Visit note: laser cutting station, for quotation

The buyer is an integrator who equips steel and panel fabricators. He wants one standard machine to fit into each customer's hall: a travelling gantry with a six-axis arm hung upside down and a laser cutting head, nine axes in all. He expects 30 a year.

**Work:** 3 mm stainless sheets of 6 × 1.5 m, plus formed parts up to 600 mm high that need openings cut from above. The bed must be at least 8 × 2.5 m, and that length must be free for crane loading when the machine is parked. Edges are bevelled up to 30°. Contours should hold 0.5 mm. Burnt bed supports must be changed by one person without tools.

**Motion:** at least 8 m/min lengthways and vertically, and 15 m/min across. The wrist is rated at 12 kg, head included, with an ISO 9409-1-50-4-M6 tool face so that he can change heads.

**Site:** a bay of 16 × 9 m with the hall crane passing at 7 m. The floor is an existing flat slab; drilled anchors are allowed, pits are not. Total mass at most 12 t. The air carries metal dust, and the machine works two shifts. One fitter must be able to reach the top of the gantry by fixed access.

**Given by the integrator:** 400 V three-phase, cooling water and cutting gas at floor level on the operator side; fume extraction; and a light-tight fence with a door switch that our stop circuit must read. His standard source is a 1.5 kW water-cooled fibre laser, 220 × 450 × 390 mm, 38 kg.

**Cost:** aim for a works cost of €160,000 with source and head. He won't pay for tooling.

**Our side:** we are a general machine builder with welding, sheet metal, machining, painting and assembly. Regular suppliers cover castings, forgings, extrusions, mouldings, gears, heat treatment, printed parts, electronics and standard drive components.

The designer's answer:

**1. What loads a machine that never touches its work**

There is no cutting force, so weight, acceleration and stiffness set the sizes. My mass estimates are 5 t for everything that travels, 760 kg for what crosses the bridge, 500 kg for what moves vertically, and 240 kg for arm and head. All are to be weighed on the first machine.

**2. Clearing the bed for the crane**

An elevated runway would need 12 m of beam on each side and, at 3 m spacing, ten columns to align. I put the rails on the floor and let a portal run on them. The beds stand on sole plates with jack screws, are anchored and then grouted, so no pit is needed.

The track is 12 m long and gives 9,830 mm of travel. Parked, the portal leaves about 8.7 m of the 9.05 m table free; the arm and its hoses hang over the rest.

**3. Keeping two trucks in step**

A cross shaft between the trucks would sweep through the table or the work on it, so each truck has its own 2 kW servo, 40:1 gearbox and pinion.

- Need: 5,000 kg × 0.5 m/s² = 2.5 kN, plus about 0.5 kN of rolling drag. The two drives are rated at 6 kN together.
- Wheels: 5 t over four is 12 kN each on average, shared by two 6210 bearings. Even a wheel with twice that load puts only 12 kN on each bearing, against a static rating of 23 kN.
- Mesh: a welded truck can't place a pinion accurately, so the drive plate slides on two 30 mm rods and is then locked.

**4. A bridge that resists twist**

The ram hangs 520 mm in front of the main beam's centre. Placing it between two equal beams would remove the twist, but needs a second machined guideway and takes the walkway's place. I use one 300 × 350 × 10 box and a light 150 mm square rear beam that carries the deck's other edge.

- Sag at mid-span: 7.5 kN × 4,370³ / (48 × 210,000 × 2.33 × 10⁸) = 0.27 mm.
- Twist: 7.5 kN × 0.52 m = 3.9 kN m, half to each end, gives 0.17 mrad. That moves the nozzle 0.55 mm, 3.2 m below. An open 300 mm H section of the same 10 mm wall has under a hundredth of this torsion constant.
- Tipping: the ram is 40 mm ahead of the front wheels. The stretched arm adds about 1 kN m, against nearly 30 kN m from the rest of the portal.
- Walkway: the front rail has to clear the saddle's chain tray. With the rear posts on the deck, only about 480 mm would remain between the two, and a seldom used walkway needs 500. The rear posts therefore stand on the outer face of their beam, which leaves 520 mm beside the toe board. The rails are 1,100 mm above the deck; posts of one metre on the deck would end 60 mm short of that.
- Ladder: it is 400 mm clear, and its 13 rungs are 293 mm apart, from one spacing above the floor up to the deck. If it ended at the trucks' underside, 445 mm up, the first step would be 586 mm high.

**5. Vertical travel under a 7 m crane**

A telescopic ram saves height but adds a second set of guides. A single 150 × 250 × 10 tube with 1,500 mm of travel tops out at 5.91 m, so it fits. At its lowest the flange hangs 1,915 mm below the centres of the lower carriages; 100 N along the track bends the tube 0.04 mm.

The 500 kg pull 4.9 kN on a drive rated at 10 kN. Through 40:1 this is 4.9 kN × 30 mm / 40 = 3.7 N m at the motor and its brake.

**6. Weight along the arm**

| Joint | Static need, worst pose | Rated |
|---|---|---|
| J2 | 820 N m | 1,225 N m |
| J3 | 270 N m | 412 N m |
| J4 | 38 N m | 39 N m |
| J5 | 38 N m | 40 N m |
| J6 | 12 N m | 16 N m |

J5's load is 9.4 kg of head, slide and bracket at 0.27 m (25 N m), plus the spare 2.5 kg at the nozzle, 0.54 m out (13 N m). With the wrist bent and the forearm rolled, J4 carries the same load. J6 has the head's centre 0.12 m off its axis and the nozzle 0.04 m, which makes 12 N m. J1 turns about a vertical axis and sees inertia only: 890 N m on about 136 kg m² gives 6.5 rad/s².

Base, turret and upper arm are ductile iron. Beyond J3, where weight loads both J2 and J3, the castings are A356; iron would weigh over 2.6 times as much. Cycloidal reducers drive J1 to J3, and strain wave units the slim wrist.

**7. Leads through turning joints**

J1's motor stands 112 mm off centre and drives a hollow reducer, leaving a 46 mm way for the harness. J4 is hollow too. A guard tube of 20 mm bore turns with the forearm and keeps the wrist's leads off the spinning rotor. The fibre and the head's hoses stay outside, tied in a loop.

**8. Eleven servos and a moving portal**

A cabinet on the floor would send every motor cable through the floor chain. I mount cabinet and source on the operator-side leg. Only mains, two water hoses, gas and one signal cable from the fence then cross from the floor. A filter fan keeps the cabinet above hall pressure, against dust.

Either stop button or the fence switch opens the laser interlock at once. The drives ramp down, the brakes close after 0.5 s, and torque is cut after 0.7 s.

**9. Following the sheet, changing the bed**

A 100 mm slide follows height without moving the arm. From the normal pose, the slide's motor would meet the forearm if the wrist swung the head up by 113°, and the bracket would meet it at 80° down. With this head the controller therefore stops the wrist at 110° up and 75° down. The bed is three modules. Slats as long as a module would weigh 10 kg, and the middle ones would lie almost 1.5 m in from the side, about twice an arm's length. The slats therefore run across the bed in two halves, 40 to a module at 150 mm pitch, and meet on a rail along the centre. They drop into slotted combs; one weighs 5.4 kg and lifts out by hand. With the ram at its zero, the wrist alone could swing the nozzle 56 mm below the slats' tops and into one of them, so the controller raises the ram to 100 mm above its zero before such a swing.

**10. Making it at 30 a year**

The cost aim and the refusal of tooling rule out dies and moulds.

- **Portal, trucks, saddle, ram, table:** sawn tube and laser-cut plate, welded. Y and Z guide and rack seats are milled after welding; a 5 mm shoulder locates each rail and rack. The trucks' bores for the bearing caps are milled in line after welding.
- **Arm links:** sand castings, as patterns are cheap enough for us to carry and cores give closed hollow links. They have about 2° of draft on the main skins and 3 mm of stock on machined faces. Reducer and motor pilots are finished to H7.
- **Five motor and belt covers:** sintered PA12, without a mould.
- **Wheels, axles, hubs, couplings:** turned. Wheels are shrunk on with 0.09 mm of interference.
- **Covers, troughs, cabinet:** laser-cut sheet, folded where needed.
- **Bought:** servos, gearboxes, reducers, racks, profile guides, running rails, chains, height slide, head, source and controls.

**11. Order of assembly**

1. Level, anchor and grout the beds; clip down the rails, set the gauge with the clip screws, and fit the racks.
2. Set up the table.
3. Place the trucks, bolt on the legs, lift on the bridge and add the braces.
4. Screw the Y rails and rack to the bridge. Slide saddle and ram on from the ladder side, then fit the end stops and the ladder.
5. Fit cabinet, source, console and chains.
6. Build the arm, with its inner leads, on the bench from the turret outward. Bolt it under the ram with four M16 screws and two dowels.
7. Fit bracket, slide and head; lay the other lines; align the zero marks; calibrate the nozzle point.

For service, hatches open the trucks, motor covers unscrew, and a pump oils all eight carriages.

**12. Check against the brief**

| Target | Verdict |
|---|---|
| Bed 8 × 2.5 m, free for the crane | Met: table 9.05 m long, slats spread over 8.95 × 3.05 m, about 8.7 m free |
| Parts 600 mm high | Met: nozzle rises 713 mm above the slats in the normal pose |
| 30° bevel | To be tested. Tilted towards the height slide, the slide's body meets the sheet at 28°, and sooner when the head is raised on it. The arm must therefore keep the slide off the side that tilts down |
| 0.5 mm contour | To be tested. Beam twist shifts the nozzle by up to 0.26 mm between mid-span and the ends of travel and must be calibrated out |
| Speeds | Met: 10, 10 and 20 m/min against 8, 8 and 15, with the motors at about 2,120 rpm of their 3,500 |
| 12 kg, ISO tool face | Tool face met. 12 kg to be tested: at rest only 1 N m is left at J4 and 2 N m at J5, before the pull of the hoses and any fast move. Both must first be added to the sums; if they pass the ratings, J4 needs a stronger motor, and J5 a larger reducer and motor |
| Bay, crane | Met: 14.5 × 7.6 m of the 16 × 9 m with the arm stretched anywhere; 5.91 m high under the 7 m crane |
| 12 t, flat slab | Met on the 10.2 t estimate; anchors only |
| Supports changed by hand | Met: no tools, 5.4 kg, and the middle of each half slat lies 785 mm in from the side, under the 0.8 m that one person can reach |
| 400 V, source, floor supplies, door switch | Met, except for fume extraction, which is missed: the table has no duct or connection for the integrator's unit. Each module needs a sheet pan with a duct flange, sized for his air flow |
| Two shifts in dust | To be tested; guides and racks have no bellows. The Y and Z axes must get them, and the X racks scrapers. The life of reducers and guides over two shifts isn't shown and has to be worked out |
| Fixed access | Met for reach, but short of ISO 14122 at the top of the ladder: no gate, no front rail along the last metre, and a gap of 170 mm between top rung and deck. Carried on to the ladder, the front rail would leave only 290 mm to step through, as the ladder stands 170 mm off the walkway's middle. The ladder must move over, but one stile's fixings then meet a column and its gussets. New fixings have to be worked out, with the gate, the rest of the rail and a step across the gap |
| €160,000 | Not costed, so the parts list must be priced before we quote; welded sections, sand castings, printed covers and stock drives serve it |

Other hazards: one brake alone holds the ram, so it must be propped before anyone works beneath it. A second spring brake, opened by 24 V, must be added between the Z motor and its gearbox and hold 5.6 N m by itself, one and a half times the estimated 3.7 N m. The motor passes the hoses that rise from the beam at about 65 mm, so these must move if the brake is longer than that. The gap between the truck's bearing caps and the table is about 440 mm, too narrow to be safe for a person, so nobody may be inside the fence while the portal moves. Start and a second stop button therefore belong in a button box, still to be drawn, that we send along for the outside of the fence. Once the door has been opened, the safety relay blocks the start until someone has checked the bay, pressed reset on the console, shut the door, and pressed reset on the box within 30 s. The console itself can't start the machine. Until the deck's guarding is completed, the fitter needs a harness.

Open points, none of them in the model that follows yet:

- Holding up release of the whole machine: second ram brake, the ladder's place with its gate, step and last metre of front rail, fume pans, bellows, rack scrapers and button box.

design.py (build123d, millimetres) builds the pieces and their assembly, and ends with product, the parts list, where each made piece names the folder of its shop programs. Its other words: bodies: what moves as one, the first standing still; joins: how the copies of a body hold; joints: a tree, each at 0 in the pose drawn; stops: copies that meet at the end of a range; couples: gears, screws, belts and cables; cables: drawn only; order: each copy with the way it comes from, and how far; show: about six seconds of the product at work; stands: false if it is held, hung or bolted down; mounted: what a wall, door or bench holds; yearly: how many are made in a year; spec: the ratings, loads, sizes and flows of such a product; drives: what moves each axis; tools: tool points with their payload. Part 1 of 6:

FILE: design.py
"""Nine-axis gantry cutting station: a travelling portal, an inverted six-axis arm and a laser head over a slat table."""

import functools
import math
from bisect import bisect
from collections import defaultdict
from contextlib import contextmanager
from itertools import accumulate

from build123d import *


# ======================================================================== sizes
# Threads: coarse pitch and clearance hole. Tubes are (width, depth, wall, corner radius) or (diameter, wall).
PITCH = {3: 0.5, 4: 0.7, 5: 0.8, 6: 1, 8: 1.25, 10: 1.5, 12: 1.75, 16: 2, 20: 2.5}
CLEAR = {3: 3.4, 4: 4.5, 5: 5.5, 6: 6.6, 8: 9, 10: 11, 12: 13.5, 16: 17.5, 20: 22}
SHEET, COVER_T, PLATE = 3, 2, 10
EDGE_BREAK = 0.3  # long cut edges that lie open to the hand are broken before painting, and drawn square
# Screws are of class 12.9 in the arm and 10.9 in the frame; all go in with thread locker.

# Track
GAUGE, TRACK_X, BED_L = 4370, 190, 6000
BED_W, BED_H, BED_T, BED_WEB = 250, 250, 15, 10
SOLE_T, BED_BOLT_Y, BAY = 25, 85, 1000
BED_TOP = SOLE_T + BED_H
STIFFENER_X = [-2690 + BAY * k for k in range(BED_L // BAY)]
SOLE, ANCHOR_Y, JACK_X = (120, 360), 152, 38
SOLE_X = [x - 170 for x in STIFFENER_X] + [(BED_L - SOLE[0]) / 2]
JOINT_X = (SOLE_X[-1] - BED_L / 2, SOLE_X[0] + BED_L / 2)  # the last bolts of two beds that meet
RAIL_L = 2000
CLIP_X = [k * RAIL_L + u for k in (-1, 0, 1) for u in (75 - RAIL_L / 2, 0, RAIL_L / 2 - 75)]
RAIL_H, RAIL_FOOT, RAIL_HEAD, RAIL_TOE, RAIL_LEDGE, CLIP_H = 140, 114, 70, 12, 85, 25
RAIL_TOP = BED_TOP + RAIL_H
TRACK_BUFFER_L, TRACK_BUFFER_Z, END_PLATE_T = 100, 700, 25

# Racks and pinions, module 3, and size 35 profile rails
PINION_D, RACK_W, RACK_H, RACK_HOLE = 60, 30, 27, 15  # rack height and screw line are counted from the pitch line
X_PINION_Y = 94
RACKS = {"X": (2 * BED_L, 250), "Y": (3280, 125), "Z": (1600, 125)}  # length, screw pitch; a milled shoulder sets the mesh of Y and Z
GUIDE_W, GUIDE_H, GUIDE_SINK, GUIDE_PITCH, GUIDE_STACK = 34, 29, 12, 80, 55
CARRIAGE_L, CARRIAGE_W, CARRIAGE_HOLES = 112, 70, 50
STRIP_W, STRIP_T, STRIP_SHOULDER = 50, 15, 5
Y_SEAT_W, Z_SEAT_W, SEAT_CUT = CARRIAGE_W + 10, CARRIAGE_L + 8, 3  # the carriages' seats are milled into the welded saddle
SWITCH_FOOT, SWITCH_L, SWITCH_GAP, FLAG = (56, 34, 22), 63, 4, (103, 40, 5)  # each axis has a switch that a flag covers up to the stop

# Trucks
TRUCK_L, TRUCK_W, TRUCK_T, ROOF_T, ROOF_R = 1970, 370, 15, 8, 12
TRUCK_Z0, TRUCK_SHOULDER, TRUCK_Z1, TRUCK_FLAT = 445, 740, 1000, 1280
TRUCK_IN = TRUCK_W - 2 * TRUCK_T
WHEEL_D, WHEEL_W, WHEEL_X, WHEEL_BORE = 260, 80, 780, 60
WHEEL_Z = RAIL_TOP + WHEEL_D / 2
WHEEL_BEARING, WHEEL_BEARING_Y, WHEEL_FLOAT = (50, 90, 20), 112, 0.5  # 6210, with end play for the welded width
CAP_D, CAP_T, CAP_HUB, CAP_PCD = 196, 12, 130, 162
ROLLER_X, ROLLER_D, BULKHEAD_X = 940, 52, 610
ROD_D, ROD_BORE, ROD_L, ROD_X, ROD_Z, ROD_CAP_T = 30, 30.1, TRUCK_W - 2, 165, 480, 8
DRIVE_PLATE_Z, DRIVE_PLATE_T, DRIVE_BLOCK, X_SWITCH_Y = 418, 20, (60, 110, 70), -118
HATCH, HATCH_Z = (440, 430), 735
PORT, PORT_X, PORT_Z = (210, 170), -400, 740
END_COVER, END_COVER_Z = (310, 195), 560

# Legs
COLUMN, COLUMN_X, TIE = (180, 350, 10, 20), 360, (250, 150, 10, 20)
FOOT, FOOT_T, HEAD, HEAD_T, LEG_BOLT_Y = (1000, 500), 25, (900, 500), 20, 215
COLUMN_Z0, COLUMN_Z1 = TRUCK_Z1 + 2 * FOOT_T, 3530
TIE_Z = (COLUMN_Z0 + TIE[1] / 2, 2300, COLUMN_Z1 - TIE[1] / 2)
GUSSET = (60, 170)
WAY_D, WAY_PITCH, RISER = 50, 55, (100, 170)  # the cables rise inside the columns
HAND_HOLE, HAND_COVER, HAND_PCD, HAND_Z = 100, 145, 124, (1300, 1905)
BRACE, BRACE_RUN, PAD, PAD_T, PAD_HOLES = (150, 150, 6, 12), 810, (180, 400), 15, (90, 340)

# Bridge
BEAM, BEAM_X, BEAM_Z0, BEAM_L = (300, 350, 10, 15), -300, 3670, 4850
BEAM_FACE, BEAM_TOP = BEAM_X - BEAM[0] / 2, BEAM_Z0 + BEAM[1]
REAR_BEAM, CROSS, CROSS_Y = (150, 150, 10, 15), (150, 100, 5, 10), (-2150, -1180, 0, 1180, 2150)
STOOL, STOOL_CHEEK_T = (400, 100, 8, 16), 20
STOOL_Z = BEAM_Z0 - STOOL[1]
BRACE_Y = GAUGE / 2 - COLUMN[1] / 2 - PAD_T - BRACE_RUN
BRACE_Z = BEAM_Z0 - PAD_T - BRACE_RUN
DECK_Z, DECK_T = BEAM_Z0 + REAR_BEAM[1], 4
DECK_X = (BEAM_X + BEAM[0] / 2, COLUMN_X + REAR_BEAM[0] / 2)
DECK_CLAMPS = [(COLUMN_X, k * BEAM_L / 20) for k in (1, 5, 9)]  # holes over the rear beam hold a deck plate on the router
Y_STRIP_L, Y_TOP_X, Y_FRONT_Z, Y_RACK_Y, Y_RACK_Z = 3760, -405, 3715, 325, 3935
Y_SWITCH, BEAM_CABLE_Y = (-1005, 3790), -700
POST, MID_RAIL, POST_PITCH, HANDRAIL_Z, MID_RAIL_Z = (40, 40, 3, 5), (30, 30, 2, 4), 940, 4884, 4384
POST_X, POST_Z0, POST_BLOCK = DECK_X[1] + POST[0] / 2, BEAM_Z0 + REAR_BEAM[3], (40, 170, 20)
POST_Y = [POST_PITCH * (k - 2.5) for k in range(6)]
FRONT_POST_X = DECK_X[0] + POST_BLOCK[2] + POST[0] / 2  # clear of the saddle's chain tray

# Ladder
STILE, RUNG, STAND_OFF, LADDER_W, LADDER_Y, LADDER_Z = (30, 40, 4, 6), (28, 2.5), (30, 5), 430, -2620, (240, 5200)
RUNG_Z = [293 * (k + 1) for k in range(13)]  # the last is level with the deck
HOOP_R, HOOP_BAR, STRAP_ANGLE, STAND_PAD_T = 380, (4, 40), 48, 12
HOOP_Z = [2535 + 415 * k for k in range(7)]
HOOP_GRIP = math.asin(((LADDER_W + STILE[0]) / 2 - STILE[3]) / (HOOP_R - STILE[3]))  # where a hoop lies on a stile
HOOP_Y = LADDER_Y + STILE[1] / 2 - STILE[3] - (HOOP_R - STILE[3]) * math.cos(HOOP_GRIP)

# Saddle and ram; y counts from the ram's middle
RAM_X, RAM_Y, RAM_Z = -820, -475, 2515
Y_RANGE, Z_RANGE = (-925, 1975), (-850, 650)
RAM, RAM_L, RAM_FLANGE, RAM_FLANGE_T, RAM_FACING = (150, 250, 10, 15), 2720, (380, 430), 23, 2
RAM_BACK = RAM_X + RAM[0] / 2
SADDLE_T, SADDLE_Z0, SADDLE_Z1, CHEEK_T, CHEEK_X = 25, 3500, 4280, 15, -815
SADDLE_Y, FRONT_Y = (-175, 310), (-160, 135)
SADDLE_GAP = STRIP_T + GUIDE_STACK - SEAT_CUT
SADDLE_REAR_X, SADDLE_FRONT_X, SADDLE_TOP_Z, SADDLE_TOP_T = BEAM_FACE - SADDLE_GAP, RAM_BACK + SADDLE_GAP, BEAM_TOP + SADDLE_GAP, 20
Y_CARRIAGE_Y, Y_PINION = (-100, 230), (225, Y_RACK_Z - PINION_D / 2)
Y_GUIDE_ENDS = (RAM_Y + Y_RANGE[0] + Y_CARRIAGE_Y[0] - CARRIAGE_L / 2, RAM_Y + Y_RANGE[1] + Y_CARRIAGE_Y[1] + CARRIAGE_L / 2)
Y_GUIDE_Y, Y_GUIDE_L, GUIDE_STOP = sum(Y_GUIDE_ENDS) / 2, Y_GUIDE_ENDS[1] - Y_GUIDE_ENDS[0], 80
Z_GUIDE_Y, Z_GUIDE_Z, Z_GUIDE_L, Z_CARRIAGE_Z, Z_PINION, Z_RACK_Z = 85, 3850, 2160, (3580, 3990), (14, 4190), 4290
STOP_ANGLE, STOP_L, STOP_X, STOP_BOLTS, STOP_REACH, STOP_BUFFER = (90, 90, 16), 70, -795, 42, 45, 30
STOP_Z = (SADDLE_Z0 - Z_RANGE[1] - STOP_BUFFER, SADDLE_Z1 - Z_RANGE[0] + STOP_BUFFER)
PUMP_AT, Z_SWITCH = (-682, 4220), (-785, 4150)
TRAY_X, TRAY_Y, TRAY_Z, TRAY_H = (-1075, -140), (385, 642), 4350, 80
TROUGH_W, TROUGH_Z, TROUGH_STRAP_Z, TROUGH_STRAP_T = 200, (3560, 5050), (3700, 4900), 6
TROUGH_X, BEAM_TROUGH_H, RAM_TROUGH_H = TRAY_X[0] + TROUGH_W / 2, 35, 100

# Cable chains: width, height, bend radius, pitch, run on the carried end, run in the trough
CHAINS = {"X": (250, 70, 200, 85, 2400, 4445), "Y": (180, 60, 165, 80, 1040, 1400), "Z": (180, 60, 220, 80, 440, 1280)}
CHAIN_LUG, CHAIN_LUG_T, CHAIN_ANCHOR, CHAIN_SCREWS = 60, 4, (46, 140, 8), 110
X_CHAIN_AT, Y_CHAIN_AT, Z_CHAIN_Z = (-2945, 2590), (-255, 1200), 4950  # where each bend begins
X_TROUGH, X_TROUGH_X, Y_TROUGH_Y = (310, 60, 2350), -5400, (-300, 2250)
DUCT_X, DUCT_Y, DUCT_Z = (PORT_X - 78, PORT_X + 78), (90, 375), (400, 550, PORT_Z + PORT[1] / 2)

# Cabinet, source and console
SHELF_X, SHELF_Y, SHELF_Z, SHELF_LIP, SHELF_ARM = (-950, 450), (2365, 2920), 1418, 80, (50, 50, 5, 10)
CABINET, CABINET_AT, CABINET_END_T, CABINET_LIP = (800, 400, 1230), (-90, 2600), 6, 35
SOURCE, SOURCE_AT = (220, 450, 390), (-790, 2665)
SOURCE_SOCKETS = {"water in": (65, -150), "water out": (15, -150), "supply": (-35, -150), "to the head": (65, -90), "from the head": (15, -90),
                  "control": (-35, -90), "fibre": (65, -30), "interlock": (-35, -30)}
VALVE, VALVE_AT, VALVE_PORTS = (110, 60, 40), (-585, 2620), (-15, 15)  # the cutting gas valve hangs under the shelf
MOUNTING_PLATE, MOUNTING_GAP, DOOR_STRIP = (760, 5), 10, (24, 1170, 6)
GASKET, DOOR_GAP, DOOR_TUBE, DOOR_FRAME = (15, 6), 4, (20, 20, 2, 4), (580, 1100)  # the shut door squeezes its foam by a third
SILL_GAP = 0.5  # at each end of a door sill; seam sealer fills it flush under the gasket before painting
HINGE_Z, HINGE_OFFSET, HINGE_T, DOOR_SWING = (150, 615, 1080), 8, 5, 120
LOCK_AT, LOCK_L = [(335, 300), (335, 930)], 12
PIVOT_AT, PIVOT_Z, SUPPORT_L, SUPPORT_Z, SUPPORT_TURN = (-520, 2270), 1900, 950, 2030, 160
SUPPORT_BORE, SUPPORT_WAY = 36, -17  # the console's cables run inside its support
CONSOLE, CONSOLE_Z, FASCIA = (190, 600, 440), 1690, (490, 350)
SCREEN, SCREEN_AT = (200, 130), ((-115, 85), (120, 85), (-115, -80))
BUTTON_AT = [(x, y) for y in (-50, -120) for x in (55, 120, 185)]
# Units on the cabinet's mounting plate: width, height, depth, and their places
PANEL = {"Large servo drive": ((100, 220, 200), [(x, 1020) for x in (-310, -200, -90, 20, 130, 240)]),
         "Small servo drive": ((55, 170, 160), [(x, 720) for x in (-320, -240, -160, -80, 0)]),
         "Motion controller": ((240, 170, 110), [(210, 720)]),
         "Power supply": ((85, 125, 130), [(-300, 430)]),
         "Fuse block": ((72, 90, 80), [(240, 430)]),
         "Safety relay": ((68, 110, 115), [(-190, 430)]),
         "Contactor": ((60, 125, 135), [(-90, 430), (0, 430)]),
         "Circuit breaker": ((80, 130, 90), [(120, 430)]),
         "Branch breaker": ((54, 90, 75), [(x, 255) for x in (-250, -185, -120)]),
         "Terminal rail": ((300, 60, 60), [(80, 280)]),
         "Signal rail": ((300, 60, 60), [(80, 170)])}
RESISTOR = (60, 260, 40)

# Table
TABLE_X, TABLE_L, TABLE_W, TABLE_Z = (-4115, -1065, 1985), 2950, 3100, 575
TABLE_TUBE, TABLE_LEG, COLLAR_Z = (100, 120, 4, 8), (100, 100, 4, 8), (300, 190)  # on the outer and the middle legs
SLAT, SLAT_PITCH, SLAT_COUNT, COMB_H, COMB_T = (90, 5), 150, 20, 50, 6
SLAT_L, COMB_Y = 1520, (30, 1500)  # a slat reaches from the centre rail to a side rail
TABLE_CROSS_X, WORK, WORK_AT = (TABLE_L - TABLE_TUBE[0]) / 2, (6000, 1500, 3), (-2000, 100)

# Servo motors: flange, spigot, bolt circle, screw, shaft diameter, shaft length, body length
SERVOS = {"Large": (130, 110, 145, 8, 22, 55, 220), "Medium": (130, 110, 145, 8, 22, 44, 165), "Elbow": (110, 95, 130, 8, 19, 35, 150),
          "Bend": (60, 50, 70, 4, 10, 18, 110), "Roll": (40, 30, 46, 3, 8, 20, 88)}
# Each servo has one keyed socket for power, brake and encoder: its thread, and how far from the flange it stands
SERVO_SOCKETS = {"Large": (23, 70), "Medium": (23, 105), "Elbow": (23, 50), "Hollow": (12, 75), "Bend": (12, 110), "Roll": (12, 56)}
SOCKET_BOSS, MOTOR_PLUGS = 2, {23: (26, 50, 8), 12: (15, 32, 4)}  # by thread: diameter, length, length of the thread
GEARBOX_D, GEARBOX_L, GEARBOX_PILOT, GEARBOX_FLANGE, GEARBOX_PCD, GEARBOX_SHAFT = 140, 150, 100, (144, 12), 175, (32, 76)
# Hubs that slip onto a motor's shaft: diameter, bore, and the place, thread and length of their set screw
HUBS = {"Gearbox": (42, 22, 128, 6, 8), "J1": (40, 22, 27, 6, 8), "J2": (34, 22, -45, 5, 6), "J3": (31, 19, -31, 5, 6),
        "J4": (58, 34, 17, 4, 6), "J5": (28, 10, 0, 3, 6), "J6": (16, 8, -6, 3, 3)}

# Arm: X forward, Y from its foot outward, Z toward the upper arm's side
SHOULDER, UPPER_L, ELBOW_RISE, FORE_L, WRIST_L = (190, 495), 750, 220, 835, 100
LEAN, BEND = 30, 55  # the upper arm leans back, the wrist is bent toward the table
STOCK, SPOT = 3, 2  # left on the castings' machined faces; depth of a spot face
CLAMP_D = 7  # holes that hold the castings on the mill's plate
# Cycloidal reducers: flange diameter and thickness, pilot, length, output diameter, case screws and output screws (circle, count, size)
CYCLOIDS = {"J1": (250, 30, 199, 60, 170, (228, 8, 10), (130, 8, 12)), "J2": (220, 28, 180, 62, 150, (200, 12, 10), (112, 8, 12)),
            "J3": (160, 22, 128, 50, 105, (145, 12, 6), (78, 8, 8))}
CYCLOID_PILOT, NOSE_STEP, PILOT_PLAY = 10, 5, 0.03  # pilots of reducers and motors are h6 in H7
CORD, RING_GAP, RING_W, CARRIER_RINGS = 2, 1.5, 2.7, {"J1": 100, "J2": 88, "J3": 61}  # O-rings, squeezed by a quarter, keep the grease in
BASE_R, BASE_H, BASE_FOOT, BASE_BOLTS, BASE_DECK, BASE_BOX = 169, 178, 22, 280, (88, 110), (345, 160, 120)
J1_SEAT, J1_MOTOR_X, J1_MOTOR_Y, TURRET_Y, TURRET_LOBE = BASE_DECK[1] + CYCLOIDS["J1"][3], -112, 228, (182, 298), 114
J1_MODULE, J1_TEETH, J1_GEAR_Y, SLEEVE_D, SLEEVE_BORE = 2, (84, 28), (184, 202), 56, 46
J2_SEAT, J2_MOTOR_Z, J2_BARREL = 23, -45, (125, -60, 80)  # the barrel's radius and its two ends
J3_SEAT, J3_MOTOR_Z, J3_BARREL = 15, -35, (95, -45, 60)
J2_WAY, J3_WAY, PLUG_WAY = (SHOULDER[0], 330), (0, 138), 30  # where the motors' plugs leave the castings
CONDUIT_AT, ELBOW_CONDUIT_AT, ELBOW_CONDUIT_TURN = (-95, 258), (55, 190), -135
UPPER_MID, UPPER_WALL, UPPER_POCKETS, UPPER_HUB_T = 120, 9, (144, 104), (20, 16)
UPPER_ROWS = [(-106, -106, 106, 88, 176, 5), (10, -106, 106, 88, 176, 5), (120, -84, 98, 87, 175, 4.5), (260, -54, 86, 84, 170, 4.2),
              (440, -42, 82, 78, 163, 4.2), (620, -58, 82, 70, 157, 4.5), (740, -82, 82, 68, 154, 5), (832, -82, 82, 68, 154, 5)]
NECK_ROWS = [(196, -152, 20, -100, 100, 2.4), (250, -208, 10, -104, 100, 2.6), (320, -258, -6, -80, 77, 3.2), (400, -294, -30, -60, 75, 4), (490, -308, -74, -56, 74, 4.5)]
ELBOW_ROWS = [(0, -84, 84, -42, 54, 4), (70, -92, 86, -43, 54, 4), (125, -116, 88, -48, 54, 3.5), (170, -168, 86, -56, 56, 3), (222, -200, 80, -60, 60, 2.6)]
ELBOW_ENDS, ELBOW_R, J4_MOUTH_R, J4_SEAT = (-96, 213), 71, 80, 191
# Strain wave units: flange diameter and thickness, body, depth behind the seat, output face, output diameter, case and output screws, bore
WAVES = {"J4": (147, 11, 115, 32.5, 25, 97, (132, 12, 5), (72, 12, 5), 36), "J5": (90, 7, 72, 11, 16, 52, (81, 12, 3), (34, 8, 5), 0),
         "J6": (78, 6, 60, 14, 18, 40, (69, 8, 3), (23, 8, 4), 0)}
HOLLOW_SERVO, HOLLOW_BELL = (104, 120, 90, 70, 28), 28  # flange, length, bolt circle, body, bore; the bell that houses its coupling
J4_INPUT, J4_INPUT_PCD, GUARD_TUBE, GUARD_SEAT = (54, 7), 45, (25, 2.5), 24  # the input's diameter, and how far it stands out
HUB_D, HUB_T, HUB_SPIGOT, HUB_SPIGOT_L, HUB_BORE, HUB_WEB = 134, 14, 100, 22, 82, 13
FORE_ROOT = J4_SEAT + WAVES["J4"][4] + HUB_T - FORE_L  # from the wrist's centre
FORK_R, FORK_TAIL, FORK_Z, FORK_GAP, FORK_ROOT = 57, (-245, 52), 56, 90, -108
WRIST_Z, WRIST_R, WRIST_NOSE, J6_SEAT, WRIST_BEARING = 32, 48, (58, 43), 70, (35, 47, 7)
J5_PILOT = 2  # the reducer's output enters the wrist so far
J5_SEAT = WRIST_Z - J5_PILOT + WAVES["J5"][4]
BELT_C, BELT_W, BELT_PITCH, PULLEY_TEETH, BELT_Z, BELT_TAKE_UP, MOTOR_PLATE_T = 195, 9, 3, 30, 68, 4, 4
FORK_SCREWS = [(-283, 0), (-130, 46), (-130, -46), (51.5, 0)]
FORK_COVER_H, FORK_WELL_D, FORK_WELL_Z, TRUNNION_PCD = 24, 8.5, 6, 64

# Head: X forward, Y toward the table, from the wrist's centre
BRACKET_X, BRACKET_Y, BRACKET_WEB, SLIDE, SLIDE_Y, SLIDE_HOLES = 140, (100, 230), 15, (64, 64), (-90, 315), (40, 60)
CARRIAGE_Y, BEAM_AXIS, NOZZLE_Y, LIFT_RANGE = 225, 340, 422, (-10, 90)

# ======================================================================== features
X, Y, Z = Vector(1, 0, 0), Vector(0, 1, 0), Vector(0, 0, 1)
UP = (Align.CENTER, Align.CENTER, Align.MIN)
CUT, ADD, KEEP = Mode.SUBTRACT, Mode.ADD, Mode.INTERSECT
BOTH = (-1, 1)


def at(origin=(0, 0, 0), z=Z, x=None):
    """A place whose z axis points along z."""
    return Location(Plane(origin, x_dir=x or (Y if abs(Vector(z).normalized().X) > 0.9 else X), z_dir=z))


def level(z):
    return Pos(0, 0, z)


def grid(dx, dy, centre=(0, 0)):
    return sorted({(centre[0] + i * dx / 2, centre[1] + j * dy / 2) for i in BOTH for j in BOTH})


def ring(pcd, count, start=None, centre=(0, 0)):
    turns = [math.radians((180 / count if start is None else start) + 360 * k / count) for k in range(count)]
    return [(centre[0] + pcd / 2 * math.cos(t), centre[1] + pcd / 2 * math.sin(t)) for t in turns]


def row(length, pitch):
    """Even stations about the middle of a length."""
    count = int((length - 40) // pitch) + 1
    return [pitch * (k - (count - 1) / 2) for k in range(count)]


def on(face, spots):
    return [face * Pos(*spot) for spot in spots]


def block(xs, ys, zs, mode=ADD):
    with Locations(Pos(*(sum(v) / 2 for v in (xs, ys, zs)))):
        Box(*(abs(v[1] - v[0]) for v in (xs, ys, zs)), mode=mode)


def disc(d, z0, z1, spots=((0, 0),), face=Location(), mode=ADD):
    with Locations(*on(face * level(min(z0, z1)), spots)):
        Cylinder(d / 2, abs(z1 - z0), align=UP, mode=mode)


hole_table = []  # mouth, diameter, depth, and whether it is blind; the shop drills from it


def holes(face, spots, d, depth):
    disc(d, -depth, 0, spots, face, CUT)
    hole_table.extend((mouth, d, depth, False) for mouth in on(face, spots))


def tapped(face, spots, d, depth):
    """Blind threads, with the tap drill's hole three pitches deeper."""
    core, floor = round(d - PITCH[d], 1) / 2, -depth - 3 * PITCH[d]
    with BuildPart() as tool:
        turned([(0, 0), (d / 2, 0), (d / 2, -depth), (core, -depth), (core, floor), (0, floor - 0.6 * core)])
    with Locations(*on(face, spots)):
        add(tool.part, mode=CUT)
    hole_table.extend((mouth, d, depth, True) for mouth in on(face, spots))


def drilled(face, spots, d, depth):
    """Blind holes that end in the drill's point."""
    for mouth in on(face, spots):
        turned([(0, 1), (d / 2, 1), (d / 2, -depth), (0, -depth - 0.3 * d)], mouth, CUT)
        hole_table.append((mouth, d, depth, True))


def radial(axis, angle, r, z):
    """A face that looks out from an axis."""
    return axis * Rot(0, 0, angle) * at((r, 0, z), X)


def zero_mark(*place):
    """The dots of two links stand in line at their joint's zero, which finds the encoder's turn"""
    drilled(radial(*place), [(0, 0)], 2.5, 2)


def grease_port(face, d, depth):
    """A drilled way under a threaded plug."""
    tapped(face, [(0, 0)], d, d + 2)
    drilled(face, [(0, 0)], d - PITCH[d], depth)


def slab(w, h, t, r=0, centre=(0, 0), face=Location(), mode=ADD):
    with BuildSketch(Plane(face)) as outline:
        with Locations(centre):
            RectangleRounded(w, h, r) if r else Rectangle(w, h)
    extrude(outline.sketch, t, dir=Plane(face).z_dir, mode=mode)


def plate(corners, t, r=0, face=Location(), mode=ADD):
    with BuildSketch(Plane(face)) as outline:
        Polygon(*corners, align=None)
        if r:
            fillet(outline.vertices(), r)
    extrude(outline.sketch, t, dir=Plane(face).z_dir, mode=mode)


def turned(profile, face=Location(), mode=ADD):
    """Revolves (radius, height) or (radius, height, fillet) corners about the face's z axis."""
    with BuildSketch(Plane(face * Rot(90, 0, 0))) as half:
        Polygon(*(p[:2] for p in profile), align=None)
        for p in profile:
            if len(p) > 2:
                fillet(half.vertices().sort_by_distance(p[:2])[0], p[2])
    revolve(half.sketch, Axis(face.position, Plane(face).z_dir), mode=mode)


def tube(size, length, both=False):
    with BuildSketch() as wall:
        if len(size) == 2:
            Circle(size[0] / 2)
            Circle(size[0] / 2 - size[1], mode=CUT)
        else:
            w, h, t, r = size
            RectangleRounded(w, h, r)
            RectangleRounded(w - 2 * t, h - 2 * t, r - t, mode=CUT)
    extrude(wall.sketch, length / 2 if both else length, both=both)


def folded(line, z0, z1, t=SHEET, r=SHEET):
    """Sheet that lies to the left of a line in XY, bent with the inside radius r."""
    line = [Vector(p) for p in line]
    ways = [(b - a).normalized() for a, b in zip(line, line[1:])]
    left = [Z.cross(w) for w in ways]
    other = [p + (m + n) * (t / (1 + m.dot(n))) for p, m, n in zip(line, left[:1] + left, left + left[-1:])]
    with BuildSketch(Plane.XY.offset(z0)) as section_:
        Polygon(*((p.X, p.Y) for p in line + other[::-1]), align=None)
        for p, q, a, b in zip(line[1:], other[1:], ways, ways[1:]):
            for corner, outside in ((p, a.cross(b).Z > 0), (q, a.cross(b).Z < 0)):
                fillet(section_.vertices().sort_by_distance(corner)[0], r + t * outside)
    extrude(section_.sketch, z1 - z0, dir=Z)


def channel(w, h, z0, z1):
    folded([(-w / 2, h), (-w / 2, 0), (w / 2, 0), (w / 2, h)], z0, z1)


def spur(module, teeth, z0, z1, backlash=0.1, turn=0):
    """Involute teeth of 20 degrees; a tooth stands on the x axis."""
    pitch_r = module * teeth / 2
    base, root, tip = pitch_r * math.cos(math.radians(20)), pitch_r - 1.25 * module, pitch_r + module
    roll = lambda r: math.tan(math.acos(min(base / r, 1))) - math.acos(min(base / r, 1))
    half = lambda r: (math.pi * module / 2 - backlash) / (2 * pitch_r) + roll(pitch_r) - roll(r)
    radii = [root, *(max(base, root + 0.25 * module) + (tip - max(base, root + 0.25 * module)) * k / 4 for k in range(5))]
    flank = [(r, -half(r)) for r in radii] + [(r, half(r)) for r in radii[::-1]]
    angles = [math.radians(turn) + 2 * math.pi * k / teeth for k in range(teeth)]
    plate([(r * math.cos(a + t), r * math.sin(a + t)) for t in angles for r, a in flank], z1 - z0, face=level(z0))


def key_size(d):
    """Width of a DIN 6885 key, and how far it stands above the shaft."""
    return (10, 3) if d > 30 else (6, 2.5) if d > 17 else (3, 1.2)


def keyed_shaft(d, z0, z1, key, over=-0.01, size=None):
    """A shaft end, h6 if nothing else is said, with its key on the x axis."""
    width, rise = size or key_size(d)
    disc(d + over, z0, z1)
    block((0, d / 2 + rise), (0.02 - width / 2, width / 2 - 0.02), key)


def keyed_bore(d, z0, z1, size=None):
    width, rise = size or key_size(d)
    disc(d, z0, z1, mode=CUT)
    block((0, d / 2 + rise + 0.3), (-width / 2, width / 2), (z0, z1), CUT)


def hub_side(name, d=None):
    """Where a hub's set screw comes through the hub's outside, or through this diameter."""
    return at((0, (d or HUBS[name][0]) / 2, HUBS[name][2]), Y)


def set_screw_hole(name):
    outside, bore, z, d, length = HUBS[name]
    holes(hub_side(name), [(0, 0)], d, (outside - bore) / 2 + 1)


def access_hole(name, d):
    """The hole in a unit's case through which the hub's set screw is reached."""
    holes(hub_side(name, d), [(0, 0)], HUBS[name][3] + 1.5, (d - HUBS[name][0]) / 2 + 1)


def ring_step(face, pilot):
    disc(pilot + 2 * RING_GAP, -RING_W, 0, face=face, mode=CUT)


def section(x, y0, y1, z0, z1, n, mid, slope):
    """The outline across X at x: y0 to y1 wide at height mid, z0 to z1 high; n is 2 for an ellipse, 6 for nearly square."""
    y, half, edges = (y0 + y1) / 2, (y1 - y0) / 2, []
    for high in (z1 - mid, z0 - mid):
        lean = min(slope * abs(high), 0.6 * half)
        turns = [k * math.pi / 400 for k in range(401)]
        rise = [abs(math.sin(t)) ** (2 / n) if 0 < k < 400 else 0 for k, t in enumerate(turns)]
        fine = [Vector(x, y + (half - lean * r) * math.copysign(abs(math.cos(t)) ** (2 / n), math.cos(t)), mid + high * r) for t, r in zip(turns, rise)]
        run = [0, *accumulate((b - a).length for a, b in zip(fine, fine[1:]))]
        spots = [(bisect(run, s := run[-1] * k / 12) - 1, s) for k in range(1, 12)]
        points = [fine[0], *(fine[i] + (fine[i + 1] - fine[i]) * ((s - run[i]) / (run[i + 1] - run[i])) for i, s in spots), fine[-1]]
        ways = [Vector(0, -lean, way * high).normalized() * (run[-1] / 12) for way in (1, -1)]
        edges.append(Edge.make_spline(points, ways, parameters=list(range(13)), scale=False))
    return Wire(edges)


def barrel_end(s, depth, mid):
    """Rows that close the end s as a barrel about Z."""
    x, y0, y1, z0, z1, n = s
    y, out = (y0 + y1) / 2, []
    for f in (0.12, 0.2, 0.3, 0.4, 0.5, 0.6, 0.7, 0.8, 0.87, 0.93, 0.97, 0.99, 1):
        fz = 1 - (1 - f) ** 4 * 1.3
        out.append((x + depth * (1 - math.sqrt(1 - f * f)), y + (y0 - y) * f, y + (y1 - y) * f, mid + (z0 - mid) * fz, mid + (z1 - mid) * fz, n))
    return out


def even(rows):
    """Rows at even steps, on curves that pass through the given ones and never overshoot them."""
    steps = [math.hypot(b[0] - a[0], max(abs(v - u) for u, v in zip(a[1:5], b[1:5]))) for a, b in zip(rows, rows[1:])]
    rates = [[(v - u) / h for u, v in zip(a, b)] for a, b, h in zip(rows, rows[1:], steps)]
    slopes = [rates[0], *([2 * p * q / (p + q) if p * q > 0 else 0 for p, q in zip(a, b)] for a, b in zip(rates, rates[1:])), rates[-1]]
    out, count = [], min(max(round(sum(steps) / 22), 12), 48)
    for i in range(count):
        s, k = i * sum(steps) / (count - 1), 0
        while k < len(steps) - 1 and s > steps[k]:
            s, k = s - steps[k], k + 1
        t, h = s / steps[k], steps[k]
        out.append([(1 + 2 * t) * (1 - t) ** 2 * a + t * (1 - t) ** 2 * h * p + t * t * (3 - 2 * t) * b + t * t * (t - 1) * h * q
                    for a, b, p, q in zip(rows[k], rows[k + 1], slopes[k], slopes[k + 1])])
    return out


def flowing(rows, mid=0, wall=0, ends=None, plane=Plane.XY, draft=2):
    """A smooth solid along X through rows (x, y0, y1, z0, z1, n), drafted from the parting at mid; with a wall, the room inside it."""
    if wall:
        slope = lambda k, i: (rows[min(k + 1, len(rows) - 1)][i] - rows[max(k - 1, 0)][i]) / (rows[min(k + 1, len(rows) - 1)][0] - rows[max(k - 1, 0)][0])
        rows = [(r[0], *(r[i] + wall * math.hypot(1, slope(k, i)) * (1 if i % 2 else -1) for i in range(1, 5)), r[5]) for k, r in enumerate(rows)]
    if ends:
        first, last = (rows[0][0] + wall, *rows[0][1:]), (rows[-1][0] - wall, *rows[-1][1:])
        rows = barrel_end(first, ends[0] - wall, mid) + rows[1:-1] + barrel_end(last, wall - ends[1], mid)[::-1]
    rows = even(rows)
    near = [(rows[max(k - 1, 0)], rows[min(k + 1, len(rows) - 1)]) for k in range(len(rows))]
    steep = [min(math.hypot(1, max(abs(b[1] - a[1]), abs(b[2] - a[2])) / (b[0] - a[0])), 4) for a, b in near]
    return Solid.make_loft([plane * section(*r, mid, math.tan(math.radians(draft)) * s) for r, s in zip(rows, steep)])


def bores(face, steps, stock=0, mode=CUT):
    """Steps (diameter, depth) under a face, the widest first; with stock, as they are cored."""
    tops = [5 * stock + 1, *(stock - depth for d, depth in steps)]
    corners = [(d / 2 - stock, z) for (d, depth), a, b in zip(steps, tops, tops[1:]) for z in (a, b)]
    turned([(0, tops[0]), *corners, (0, tops[-1])], face, mode)


# ======================================================================== the list of pieces
S235, S355, DC01, C45, CRMO = "mild steel S235", "structural steel S355", "steel DC01", "steel C45", "alloy steel 42CrMo4"
IRON, CAST_AL, AL = "ductile iron", "aluminium A356", "aluminium 6061-T6"
GREY, LIGHT, YELLOW, BLUE, SLATE, BLACK, RAW = "#8b9092 paint", "#a9aba6 paint", "#e39a12 paint", "#0f72b8 paint", "#37454f paint", "#1b2229 paint", "#4b4844 paint"
pieces = {}


def made(name, material, finish):
    """Lists a made piece; its folder is named after its function."""
    def note(build):
        pieces[name] = {"folder": build.__name__.removeprefix("make_"), "material": material, "finish": finish}
        return functools.cache(build)
    return note


def buy(name, sold_as, material, finish, grams, threads=(), **more):
    pieces[name] = {"bought": sold_as, "material": material, "finish": finish, "grams": grams, **({"threads": list(threads)} if threads else {}), **more}


def thread(face, spots, d, depth, male=False, pitch=None):
    return [{"male": male, "d": d, "pitch": pitch or PITCH[d], "from": tuple(p.position), "to": tuple((p * level(-depth)).position)} for p in on(face, spots)]


def hub_thread(name):
    outside, bore, z, d, length = HUBS[name]
    return thread(hub_side(name), [(0, 0)], d, (outside - bore) / 2)

# ======================================================================== track
def across(spots, t):
    """Holes through a bar's thickness, given as (across, along)."""
    return at((0, t / 2, 0), Y, X), [(u, -v) for u, v in spots]


FLOOR_ANCHORS, JACK_SCREWS = grid(0, 2 * ANCHOR_Y), [(s * JACK_X, s * ANCHOR_Y) for s in BOTH]


def sole(span):
    """The bed is levelled on the jack screws; then the anchors are set through their holes, and the plate is grouted."""
    slab(SOLE[0] + span, SOLE[1], SOLE_T, 10)
    holes(level(SOLE_T), grid(span, 2 * BED_BOLT_Y), 20, SOLE_T)
    holes(level(SOLE_T), FLOOR_ANCHORS, CLEAR[16], SOLE_T)
    holes(level(SOLE_T), JACK_SCREWS, 12, SOLE_T)


@made("Sole plate", S235, SLATE)
def make_sole_plate():
    with BuildPart() as p:
        sole(0)
    return p.part


@made("Joint plate", S235, SLATE)
def make_joint_plate():  # carries and joins the ends of two beds
    with BuildPart() as p:
        sole(JOINT_X[1] - JOINT_X[0])
    return p.part


@made("Bed foot flange", S235, SLATE)
def make_bed_foot_flange():
    with BuildPart() as p:
        Box(BED_W, BED_T, BED_L)
        holes(*across([(s * BED_BOLT_Y, x) for x in SOLE_X for s in BOTH], BED_T), CLEAR[20], BED_T)
    return p.part


@made("Bed web", S235, SLATE)
def make_bed_web():  # the H section is welded from three flats
    with BuildPart() as p:
        Box(BED_WEB, BED_H - 2 * BED_T, BED_L)
    return p.part


@made("Bed top flange", S235, SLATE)
def make_bed_top_flange():
    with BuildPart() as p:
        Box(BED_W, BED_T, BED_L)
        holes(*across([(s * BED_BOLT_Y, x) for x in CLIP_X for s in BOTH], BED_T), 16, BED_T)
    return p.part


@made("Bed stiffener", S235, SLATE)
def make_bed_stiffener():
    w, h, snipe = (BED_W - BED_WEB) / 2 - 5, BED_H / 2 - BED_T, 15
    with BuildPart() as p:
        plate([(0, snipe - h), (snipe, -h), (w, -h), (w, h), (snipe, h), (0, h - snipe)], PLATE)
    return p.part


@made("Track end plate", S355, SLATE)
def make_track_end_plate():
    with BuildPart() as p:
        plate([(-BED_W / 2, SOLE_T), (BED_W / 2, SOLE_T), (BED_W / 2, BED_TOP), (60, TRACK_BUFFER_Z + 55), (-60, TRACK_BUFFER_Z + 55), (-BED_W / 2, BED_TOP)], END_PLATE_T, 10)
        holes(level(END_PLATE_T), [(0, TRACK_BUFFER_Z)], CLEAR[12], END_PLATE_T)
    return p.part


@made("Chain anchor", S235, YELLOW)
def make_chain_anchor():  # welded into the troughs and trays, whose sheet is too thin for a thread
    with BuildPart() as p:
        slab(*CHAIN_ANCHOR, 5)
        holes(level(CHAIN_ANCHOR[2]), grid(0, CHAIN_SCREWS), 6, CHAIN_ANCHOR[2])
    return p.part


X_TROUGH_SCREWS = grid(X_TROUGH[0] - 46, X_TROUGH[2] - 400, (0, X_TROUGH[2] / 2))  # into the floor


@made("Floor trough", DC01, YELLOW)
def make_floor_trough():
    w, h, length = X_TROUGH
    with BuildPart() as p:
        channel(w, h, 0, length)
        holes(*across(X_TROUGH_SCREWS, 2 * SHEET), CLEAR[6], SHEET)
    return p.part


# ======================================================================== trucks
TRUCK_OUTLINE = [(-TRUCK_L / 2, TRUCK_Z0), (TRUCK_L / 2, TRUCK_Z0), (TRUCK_L / 2, TRUCK_SHOULDER), (TRUCK_FLAT / 2, TRUCK_Z1),
                 (-TRUCK_FLAT / 2, TRUCK_Z1), (-TRUCK_L / 2, TRUCK_SHOULDER)]
WHEEL_AT, ROD_AT = grid(2 * WHEEL_X, 0, (0, WHEEL_Z)), grid(2 * ROD_X, 0, (0, ROD_Z))
CAP_SCREWS = ring(CAP_PCD, 4)


def cover_holes(size):
    return grid(size[0] - 26, size[1] - 26)


def moved(spots, centre):
    return [(x + centre[0], y + centre[1]) for x, y in spots]


def risers(face, t):
    for s in BOTH:
        slab(*RISER, t, 25, (s * COLUMN_X, 0), face, CUT)


def truck_side():
    with BuildSketch() as outline:
        Polygon(*TRUCK_OUTLINE, align=None)
        fillet(outline.vertices().filter_by_position(Axis.Y, TRUCK_SHOULDER - 1, TRUCK_Z1 + 1), ROOF_R + ROOF_T)
    extrude(outline.sketch, TRUCK_T)
    holes(level(TRUCK_T), WHEEL_AT, CAP_HUB, TRUCK_T)
    holes(level(TRUCK_T), [spot for wheel in WHEEL_AT for spot in moved(CAP_SCREWS, wheel)], 8, TRUCK_T)
    holes(level(TRUCK_T), ROD_AT, ROD_BORE, TRUCK_T)


@made("Truck inner side", S235, GREY)
def make_truck_inner_side():
    with BuildPart() as p:
        truck_side()
    return p.part


@made("Truck outer side", S235, GREY)
def make_truck_outer_side():
    with BuildPart() as p:
        truck_side()
        for size, centre in ((HATCH, (0, HATCH_Z)), (PORT, (PORT_X, PORT_Z))):
            slab(size[0] - 60, size[1] - 60, TRUCK_T, 20, centre, mode=CUT)
            holes(level(TRUCK_T), moved(cover_holes(size), centre), 6, TRUCK_T)
    return p.part


@made("Truck roof", S235, GREY)
def make_truck_roof():
    with BuildPart() as p:
        folded(TRUCK_OUTLINE[1:] + TRUCK_OUTLINE[:1], -TRUCK_IN / 2, TRUCK_IN / 2, ROOF_T, ROOF_R)
        for s in BOTH:
            end = at((s * TRUCK_L / 2, END_COVER_Z, 0), s * X, Z)
            slab(END_COVER[0] - 60, END_COVER[1] - 60, -ROOF_T, 20, face=end, mode=CUT)
            holes(end, cover_holes(END_COVER), 6, ROOF_T)
        risers(at((0, TRUCK_Z1 - ROOF_T, 0), Y), ROOF_T)
    return p.part


@made("Truck bulkhead", S235, GREY)
def make_truck_bulkhead():
    with BuildPart() as p:
        slab(TRUCK_IN, TRUCK_Z1 - ROOF_T - TRUCK_Z0, PLATE)
        slab(160, 320, PLATE, 60, mode=CUT)
    return p.part


ROLLER_AT, SWITCH_HOLES, X_SWITCH = grid(0, RAIL_HEAD + ROLLER_D + 0.1), grid(40, 0), at((0, X_SWITCH_Y, 0), -Z)


@made("Roller plate", S235, GREY)
def make_roller_plate():
    with BuildPart() as p:
        slab(60, TRUCK_IN, 25)
        holes(level(25), ROLLER_AT, 20, 25)
        tapped(X_SWITCH, SWITCH_HOLES, 5, 10)
        holes(X_SWITCH, [(0, 0)], CLEAR[8], 25)
    return p.part


LEG_BOLTS = {"foot": [(x, s * LEG_BOLT_Y) for x in row(FOOT[0], 225) for s in BOTH], "head": [(x, s * LEG_BOLT_Y) for x in row(HEAD[0], 210) for s in BOTH]}


@made("Truck seat", S355, GREY)
def make_truck_seat():
    with BuildPart() as p:
        slab(*FOOT, FOOT_T, 10)
        holes(level(FOOT_T), LEG_BOLTS["foot"], 20, FOOT_T)
        risers(level(0), FOOT_T)
    return p.part


@made("Gusset", S235, GREY)
def make_gusset():
    w, h = GUSSET
    with BuildPart() as p:
        plate([(0, 10), (10, 0), (w, 0), (w, 12), (12, h), (0, h)], PLATE)
    return p.part


@made("Wheel", CRMO, "blackened steel")
def make_wheel():
    r, w, bore = WHEEL_D / 2, WHEEL_W / 2, WHEEL_BORE / 2
    with BuildPart() as p:
        turned([(bore, 1 - w), (bore + 1, -w), (r - 3, -w), (r, 3 - w), (r, w - 3), (r - 3, w), (bore + 1, w), (bore, w - 1)])
    return p.part


@made("Axle", C45, "bright steel")
def make_axle():
    journal, seat, collar = WHEEL_BEARING[0] / 2 + 0.005, WHEEL_BORE / 2 + 0.045, WHEEL_BORE / 2 + 5
    w, shoulder, end = WHEEL_W / 2, WHEEL_BEARING_Y, WHEEL_BEARING_Y + WHEEL_BEARING[2]
    with BuildPart() as p:
        turned([(0, -end), (journal - 1, -end), (journal, 1 - end), (journal, -shoulder), (29, -shoulder), (29, -w - 12), (collar, -w - 12), (collar, -w),
                (seat, -w), (seat, w), (29, w + 4), (29, shoulder), (journal, shoulder), (journal, end - 1), (journal - 1, end), (0, end)])
    return p.part


@made("Bearing cap", C45, GREY)
def make_bearing_cap():
    hub, seat, reach = CAP_HUB / 2 - 0.03, WHEEL_BEARING[1] / 2, TRUCK_W / 2 - WHEEL_BEARING_Y + 2
    floor = WHEEL_BEARING_Y + WHEEL_BEARING[2] + WHEEL_FLOAT - TRUCK_W / 2
    with BuildPart() as p:
        turned([(0, CAP_T), (CAP_D / 2 - 2, CAP_T), (CAP_D / 2, CAP_T - 2), (CAP_D / 2, 0), (hub, 0), (hub, -TRUCK_T - 3), (hub - 4, -TRUCK_T - 7),
                (hub - 4, 1 - reach), (hub - 5, -reach), (seat + 1, -reach), (seat, 1 - reach), (seat, floor), (seat - 5, floor), (seat - 5, floor + 6), (0, floor + 6)])
        holes(level(CAP_T), CAP_SCREWS, CLEAR[8], CAP_T)
        holes(level(CAP_T), CAP_SCREWS, 15, 7)
    return p.part


@made("Drive rod", C45, "bright steel")
def make_drive_rod():  # shorter than the truck is wide, so that its screws draw both caps tight
    with BuildPart() as p:
        Cylinder(ROD_D / 2, ROD_L)
        for s in BOTH:
            tapped(at((0, 0, s * ROD_L / 2), s * Z), [(0, 0)], 10, 20)
    return p.part


@made("Rod cap", S235, GREY)
def make_rod_cap():
    with BuildPart() as p:
        disc(66, 0, ROD_CAP_T)
        holes(level(ROD_CAP_T), [(0, 0)], CLEAR[10], ROD_CAP_T)
    return p.part


BLOCK_SCREWS, BLOCK_BORE_Z = grid(0, 70), ROD_Z - DRIVE_PLATE_Z - DRIVE_PLATE_T


@made("Drive plate", S355, BLACK)
def make_drive_plate():  # slides on the rods to set the mesh
    with BuildPart() as p:
        slab(2 * ROD_X + DRIVE_BLOCK[0], GEARBOX_FLANGE[0], DRIVE_PLATE_T, 10)
        gearbox_seat((0, 0), DRIVE_PLATE_T)
        holes(level(DRIVE_PLATE_T), [spot for s in BOTH for spot in moved(BLOCK_SCREWS, (s * ROD_X, 0))], CLEAR[10], DRIVE_PLATE_T)
        holes(level(DRIVE_PLATE_T), grid(2 * ROD_X, 0), CLEAR[12], DRIVE_PLATE_T)
    return p.part


@made("Drive block", C45, "blackened steel")
def make_drive_block():
    w, length, h = DRIVE_BLOCK
    with BuildPart() as p:
        Box(w, length, h, align=UP)
        holes(at((0, length / 2, BLOCK_BORE_Z), Y), [(0, 0)], ROD_BORE, length)
        tapped(at(z=-Z), BLOCK_SCREWS, 10, 15)
        holes(at(z=-Z), [(0, 0)], 10, BLOCK_BORE_Z)
    return p.part


def gearbox_seat(centre, t):
    holes(level(t), [centre], GEARBOX_PILOT, t)
    holes(level(t), ring(GEARBOX_PCD, 4, centre=centre), 10, t)


def cover(size):
    slab(*size, COVER_T, 15)
    holes(level(COVER_T), cover_holes(size), CLEAR[6], COVER_T)


@made("Hatch", DC01, YELLOW)
def make_hatch():
    with BuildPart() as p:
        cover(HATCH)
        with BuildSketch():  # plain slots for louvres
            with GridLocations(145, 19, 2, 10):
                SlotOverall(80, 7)
        extrude(amount=COVER_T, mode=CUT)
    return p.part


@made("Port cover", DC01, YELLOW)
def make_port_cover():
    with BuildPart() as p:
        cover(PORT)
    return p.part


@made("Truck end cover", DC01, YELLOW)
def make_truck_end_cover():
    with BuildPart() as p:
        cover(END_COVER)
    return p.part


# The duct that takes the floor chain's cables into the truck: u runs out from the truck's side
DUCT_W, DUCT_MOUTH = DUCT_X[1] - DUCT_X[0], X_CHAIN_AT[1] - (GAUGE + TRUCK_W) / 2
DUCT_LINE = [(DUCT_Y[1], DUCT_Z[0] + SHEET), (DUCT_Y[1], DUCT_Z[1]), (DUCT_Y[0], DUCT_Z[2]), (SHEET, DUCT_Z[2])]


@made("Duct back", DC01, YELLOW)
def make_duct_back():
    with BuildPart() as p:
        block((-PORT[0] / 2, PORT[0] / 2), (DUCT_Z[0] + SHEET - PORT_Z, PORT[1] / 2), (0, SHEET))
        slab(PORT[0] - 70, PORT[1] - 70, SHEET, 20, mode=CUT)
        holes(level(SHEET), cover_holes(PORT), CLEAR[6], SHEET)
    return p.part


def duct_side():
    with BuildSketch() as outline:
        Polygon((SHEET, DUCT_Z[0] + SHEET), *DUCT_LINE, align=None)
        fillet([outline.vertices().sort_by_distance(corner)[0] for corner in DUCT_LINE[1:3]], 2 * SHEET)
    extrude(outline.sketch, SHEET)


@made("Duct front", DC01, YELLOW)
def make_duct_front():
    with BuildPart() as p:
        duct_side()
        slab(CHAINS["X"][0] - 20, 2 * CHAINS["X"][1], SHEET, 10, (DUCT_MOUTH, DUCT_Z[0]), mode=CUT)
    return p.part


@made("Duct rear", DC01, YELLOW)
def make_duct_rear():
    with BuildPart() as p:
        duct_side()
    return p.part


@made("Duct roof", DC01, YELLOW)
def make_duct_roof():
    with BuildPart() as p:
        folded(DUCT_LINE, 0, DUCT_W)
    return p.part


@made("Duct floor", DC01, YELLOW)
def make_duct_floor():
    with BuildPart() as p:
        block((X_CHAIN_AT[0] + CHAINS["X"][4], DUCT_X[1] + SHEET), (0, DUCT_Y[1]), (0, SHEET))
    return p.part

# ======================================================================== legs and braces
COLUMN_L, TIE_L = COLUMN_Z1 - COLUMN_Z0, 2 * COLUMN_X - COLUMN[0]
HAND_SCREWS, PAD_SPOTS, PIVOT_HOLES, STAND_HOLES = ring(HAND_PCD, 3, 90), grid(*PAD_HOLES), grid(70, 110), grid(0, 70)
# Hand holes as faces of a column that stands on the ladder side
HAND_FACES = {"Front column": [at((0, -COLUMN[1] / 2, z - COLUMN_Z0), -Y, X) for z in HAND_Z] + [at((-COLUMN[0] / 2, 0, HAND_Z[1] - COLUMN_Z0), -X, -Y)],
              "Rear column": [at((0, -COLUMN[1] / 2, HAND_Z[0] - COLUMN_Z0), -Y, X)]}
COLUMN_EARTH = at((COLUMN[0] / 2, -120, HAND_Z[0] - 60 - COLUMN_Z0), X, -Y)


def column(name):
    tube(COLUMN, COLUMN_L)
    for face in HAND_FACES[name]:
        holes(face, [(0, 0)], HAND_HOLE if face.position.Y else WAY_D, COLUMN[2])
        holes(face, HAND_SCREWS, 5, COLUMN[2])
    holes(at((0, COLUMN[1] / 2, BRACE_Z - COLUMN_Z0), Y, X), PAD_SPOTS, 10, COLUMN[2])


@made("Front column", S355, GREY)
def make_front_column():
    with BuildPart() as p:
        column("Front column")
    return p.part


@made("Rear column", S355, GREY)
def make_rear_column():  # on the operator side the leg is turned round, and this column carries the console
    with BuildPart() as p:
        column("Rear column")
        pivot = at((COLUMN[0] / 2, GAUGE / 2 - PIVOT_AT[1], PIVOT_Z - COLUMN_Z0), X)
        holes(pivot, PIVOT_HOLES, 8, COLUMN[2])
        holes(pivot, [(0, SUPPORT_WAY)], SUPPORT_BORE, COLUMN[2])
        holes(COLUMN_EARTH, [(0, 0)], 6, COLUMN[2])
    return p.part


@made("Tie", S355, GREY)
def make_tie():
    with BuildPart() as p:
        tube(TIE, TIE_L, both=True)
    return p.part


@made("Ladder tie", S355, GREY)
def make_ladder_tie():
    with BuildPart() as p:
        tube(TIE, TIE_L, both=True)
        for s in BOTH:
            holes(at((-TIE[0] / 2, 0, s * LADDER_W / 2), -X, Z), STAND_HOLES, 10, TIE[2])
    return p.part


@made("Leg foot", S355, GREY)
def make_leg_foot():
    with BuildPart() as p:
        slab(*FOOT, FOOT_T, 10)
        holes(level(FOOT_T), LEG_BOLTS["foot"], CLEAR[20], FOOT_T)
        risers(level(0), FOOT_T)
    return p.part


@made("Leg head", S355, GREY)
def make_leg_head():
    with BuildPart() as p:
        slab(*HEAD, HEAD_T)
        holes(level(HEAD_T), LEG_BOLTS["head"], CLEAR[20], HEAD_T)
        risers(level(0), HEAD_T)
    return p.part


@made("Hand hole cover", DC01, YELLOW)
def make_hand_hole_cover():
    with BuildPart() as p:
        disc(HAND_COVER, 0, COVER_T)
        holes(level(COVER_T), HAND_SCREWS, CLEAR[5], COVER_T)
    return p.part


BRACE_L = BRACE_RUN * math.sqrt(2)


@made("Brace", S355, GREY)
def make_brace():
    with BuildPart() as p:
        tube(BRACE, BRACE_L + 2 * BRACE[0], both=True)
        for s in BOTH:  # mitred at 45 degrees
            split(bisect_by=Plane((0, 0, s * BRACE_L / 2), z_dir=(1, 0, s)), keep=Keep.BOTTOM)
    return p.part


@made("Brace pad", S355, GREY)
def make_brace_pad():
    with BuildPart() as p:
        slab(*PAD, PAD_T, 10)
        holes(level(PAD_T), PAD_SPOTS, CLEAR[10], PAD_T)
    return p.part


# ======================================================================== bridge
# Both beams lie with their length along the bridge and their y down.
BEAM_MID_Z = BEAM_Z0 + BEAM[1] / 2
WAYS = (-WAY_PITCH, 0, WAY_PITCH)


@made("Main beam", S355, GREY)
def make_main_beam():
    with BuildPart() as p:
        tube(BEAM, BEAM_L, both=True)
        for s in BOTH:
            holes(at((-COLUMN_X - BEAM_X, BEAM[1] / 2, s * BRACE_Y), Y, X), PAD_SPOTS, 10, BEAM[2])
            holes(at((-COLUMN_X - BEAM_X, BEAM[1] / 2, s * GAUGE / 2), Y, X), [(0, v) for v in WAYS], WAY_D, BEAM[2])
        top = at((Y_CHAIN_AT[0] - BEAM_X, -BEAM[1] / 2, 0), -Y, X)
        holes(top, [(v, BEAM_CABLE_Y) for v in WAYS], WAY_D, BEAM[2])  # ways of the cables
        switch = at((-BEAM[0] / 2, BEAM_MID_Z - Y_SWITCH[1], Y_SWITCH[0]), -X, Z)
        holes(switch, SWITCH_HOLES, 5, BEAM[2])
        holes(switch, [(0, 0)], CLEAR[8], BEAM[2])
    return p.part


@made("Rear beam", S355, GREY)
def make_rear_beam():
    with BuildPart() as p:
        tube(REAR_BEAM, BEAM_L, both=True)
        for s in BOTH:
            holes(at((0, REAR_BEAM[1] / 2, s * BRACE_Y), Y, X), PAD_SPOTS, 10, REAR_BEAM[2])
    return p.part


@made("Cross member", S355, GREY)
def make_cross_member():
    with BuildPart() as p:
        tube(CROSS, COLUMN_X - REAR_BEAM[0] / 2 - DECK_X[0])
    return p.part


@made("Bridge sole", S355, GREY)
def make_bridge_sole():
    with BuildPart() as p:
        slab(*HEAD, HEAD_T)
        holes(level(HEAD_T), LEG_BOLTS["head"], 20, HEAD_T)
        risers(level(0), HEAD_T)
    return p.part


@made("Stool", S355, GREY)
def make_stool():
    with BuildPart() as p:
        tube(STOOL, HEAD[0] - 2 * STOOL_CHEEK_T, both=True)
        for s in BOTH:
            holes(at((0, s * STOOL[1] / 2, -COLUMN_X), s * Y, X), [(v, 0) for v in WAYS], WAY_D, STOOL[2])
    return p.part


@made("Stool cheek", S355, GREY)
def make_stool_cheek():
    with BuildPart() as p:
        plate([(-HEAD[1] / 2, 0), (HEAD[1] / 2 - PLATE, 0), (HEAD[1] / 2 - PLATE, STOOL[1]), (-HEAD[1] / 2 - 75, STOOL[1]), (-HEAD[1] / 2 - 75, STOOL[1] - 8)], STOOL_CHEEK_T)
    return p.part


REAR_EYE = (COLUMN_X, BEAM_Z0 + 65)


@made("Bridge end plate", S355, GREY)
def make_bridge_end_plate():
    with BuildPart() as p:
        with BuildSketch() as outline:
            Polygon((BEAM_FACE, STOOL_Z), (HEAD[0] / 2, STOOL_Z), (HEAD[0] / 2, DECK_Z), (DECK_X[0], DECK_Z), (DECK_X[0], BEAM_TOP), (BEAM_FACE, BEAM_TOP), align=None)
            fillet(outline.vertices().sort_by_distance((DECK_X[0], DECK_Z))[1:], 8)
            fillet(outline.vertices().sort_by_distance((DECK_X[0], DECK_Z))[0], 60)
        extrude(amount=PLATE)
        holes(level(PLATE), [(BEAM_X, BEAM_MID_Z - 15)], 150, PLATE)
        holes(level(PLATE), [REAR_EYE], 105, PLATE)
    return p.part


@made("Deck plate", S235, GREY)
def make_deck_plate():
    with BuildPart() as p:
        block(DECK_X, (0, BEAM_L / 2), (0, DECK_T))
        holes(level(DECK_T), DECK_CLAMPS, CLAMP_D, DECK_T)
    return p.part


def strip(length, stations, edge):
    """Its seat, and the shoulder at edge against which the rail or rack is pushed, are milled after welding."""
    away, seat = -math.copysign(STRIP_W / 2, edge), -STRIP_T / 2
    block((-STRIP_W / 2, STRIP_W / 2), (seat - STRIP_SHOULDER, STRIP_T / 2), (-length / 2, length / 2))
    block((away, edge), (seat - STRIP_SHOULDER, seat), (-length / 2, length / 2), CUT)
    holes(at((0, seat, 0), -Y, X), [(0, v) for v in stations], 8, STRIP_T)


STRIP_EDGES = {"guide": GUIDE_W / 2, "Y": RACK_H - RACK_HOLE, "Z": RACK_HOLE - RACK_H}
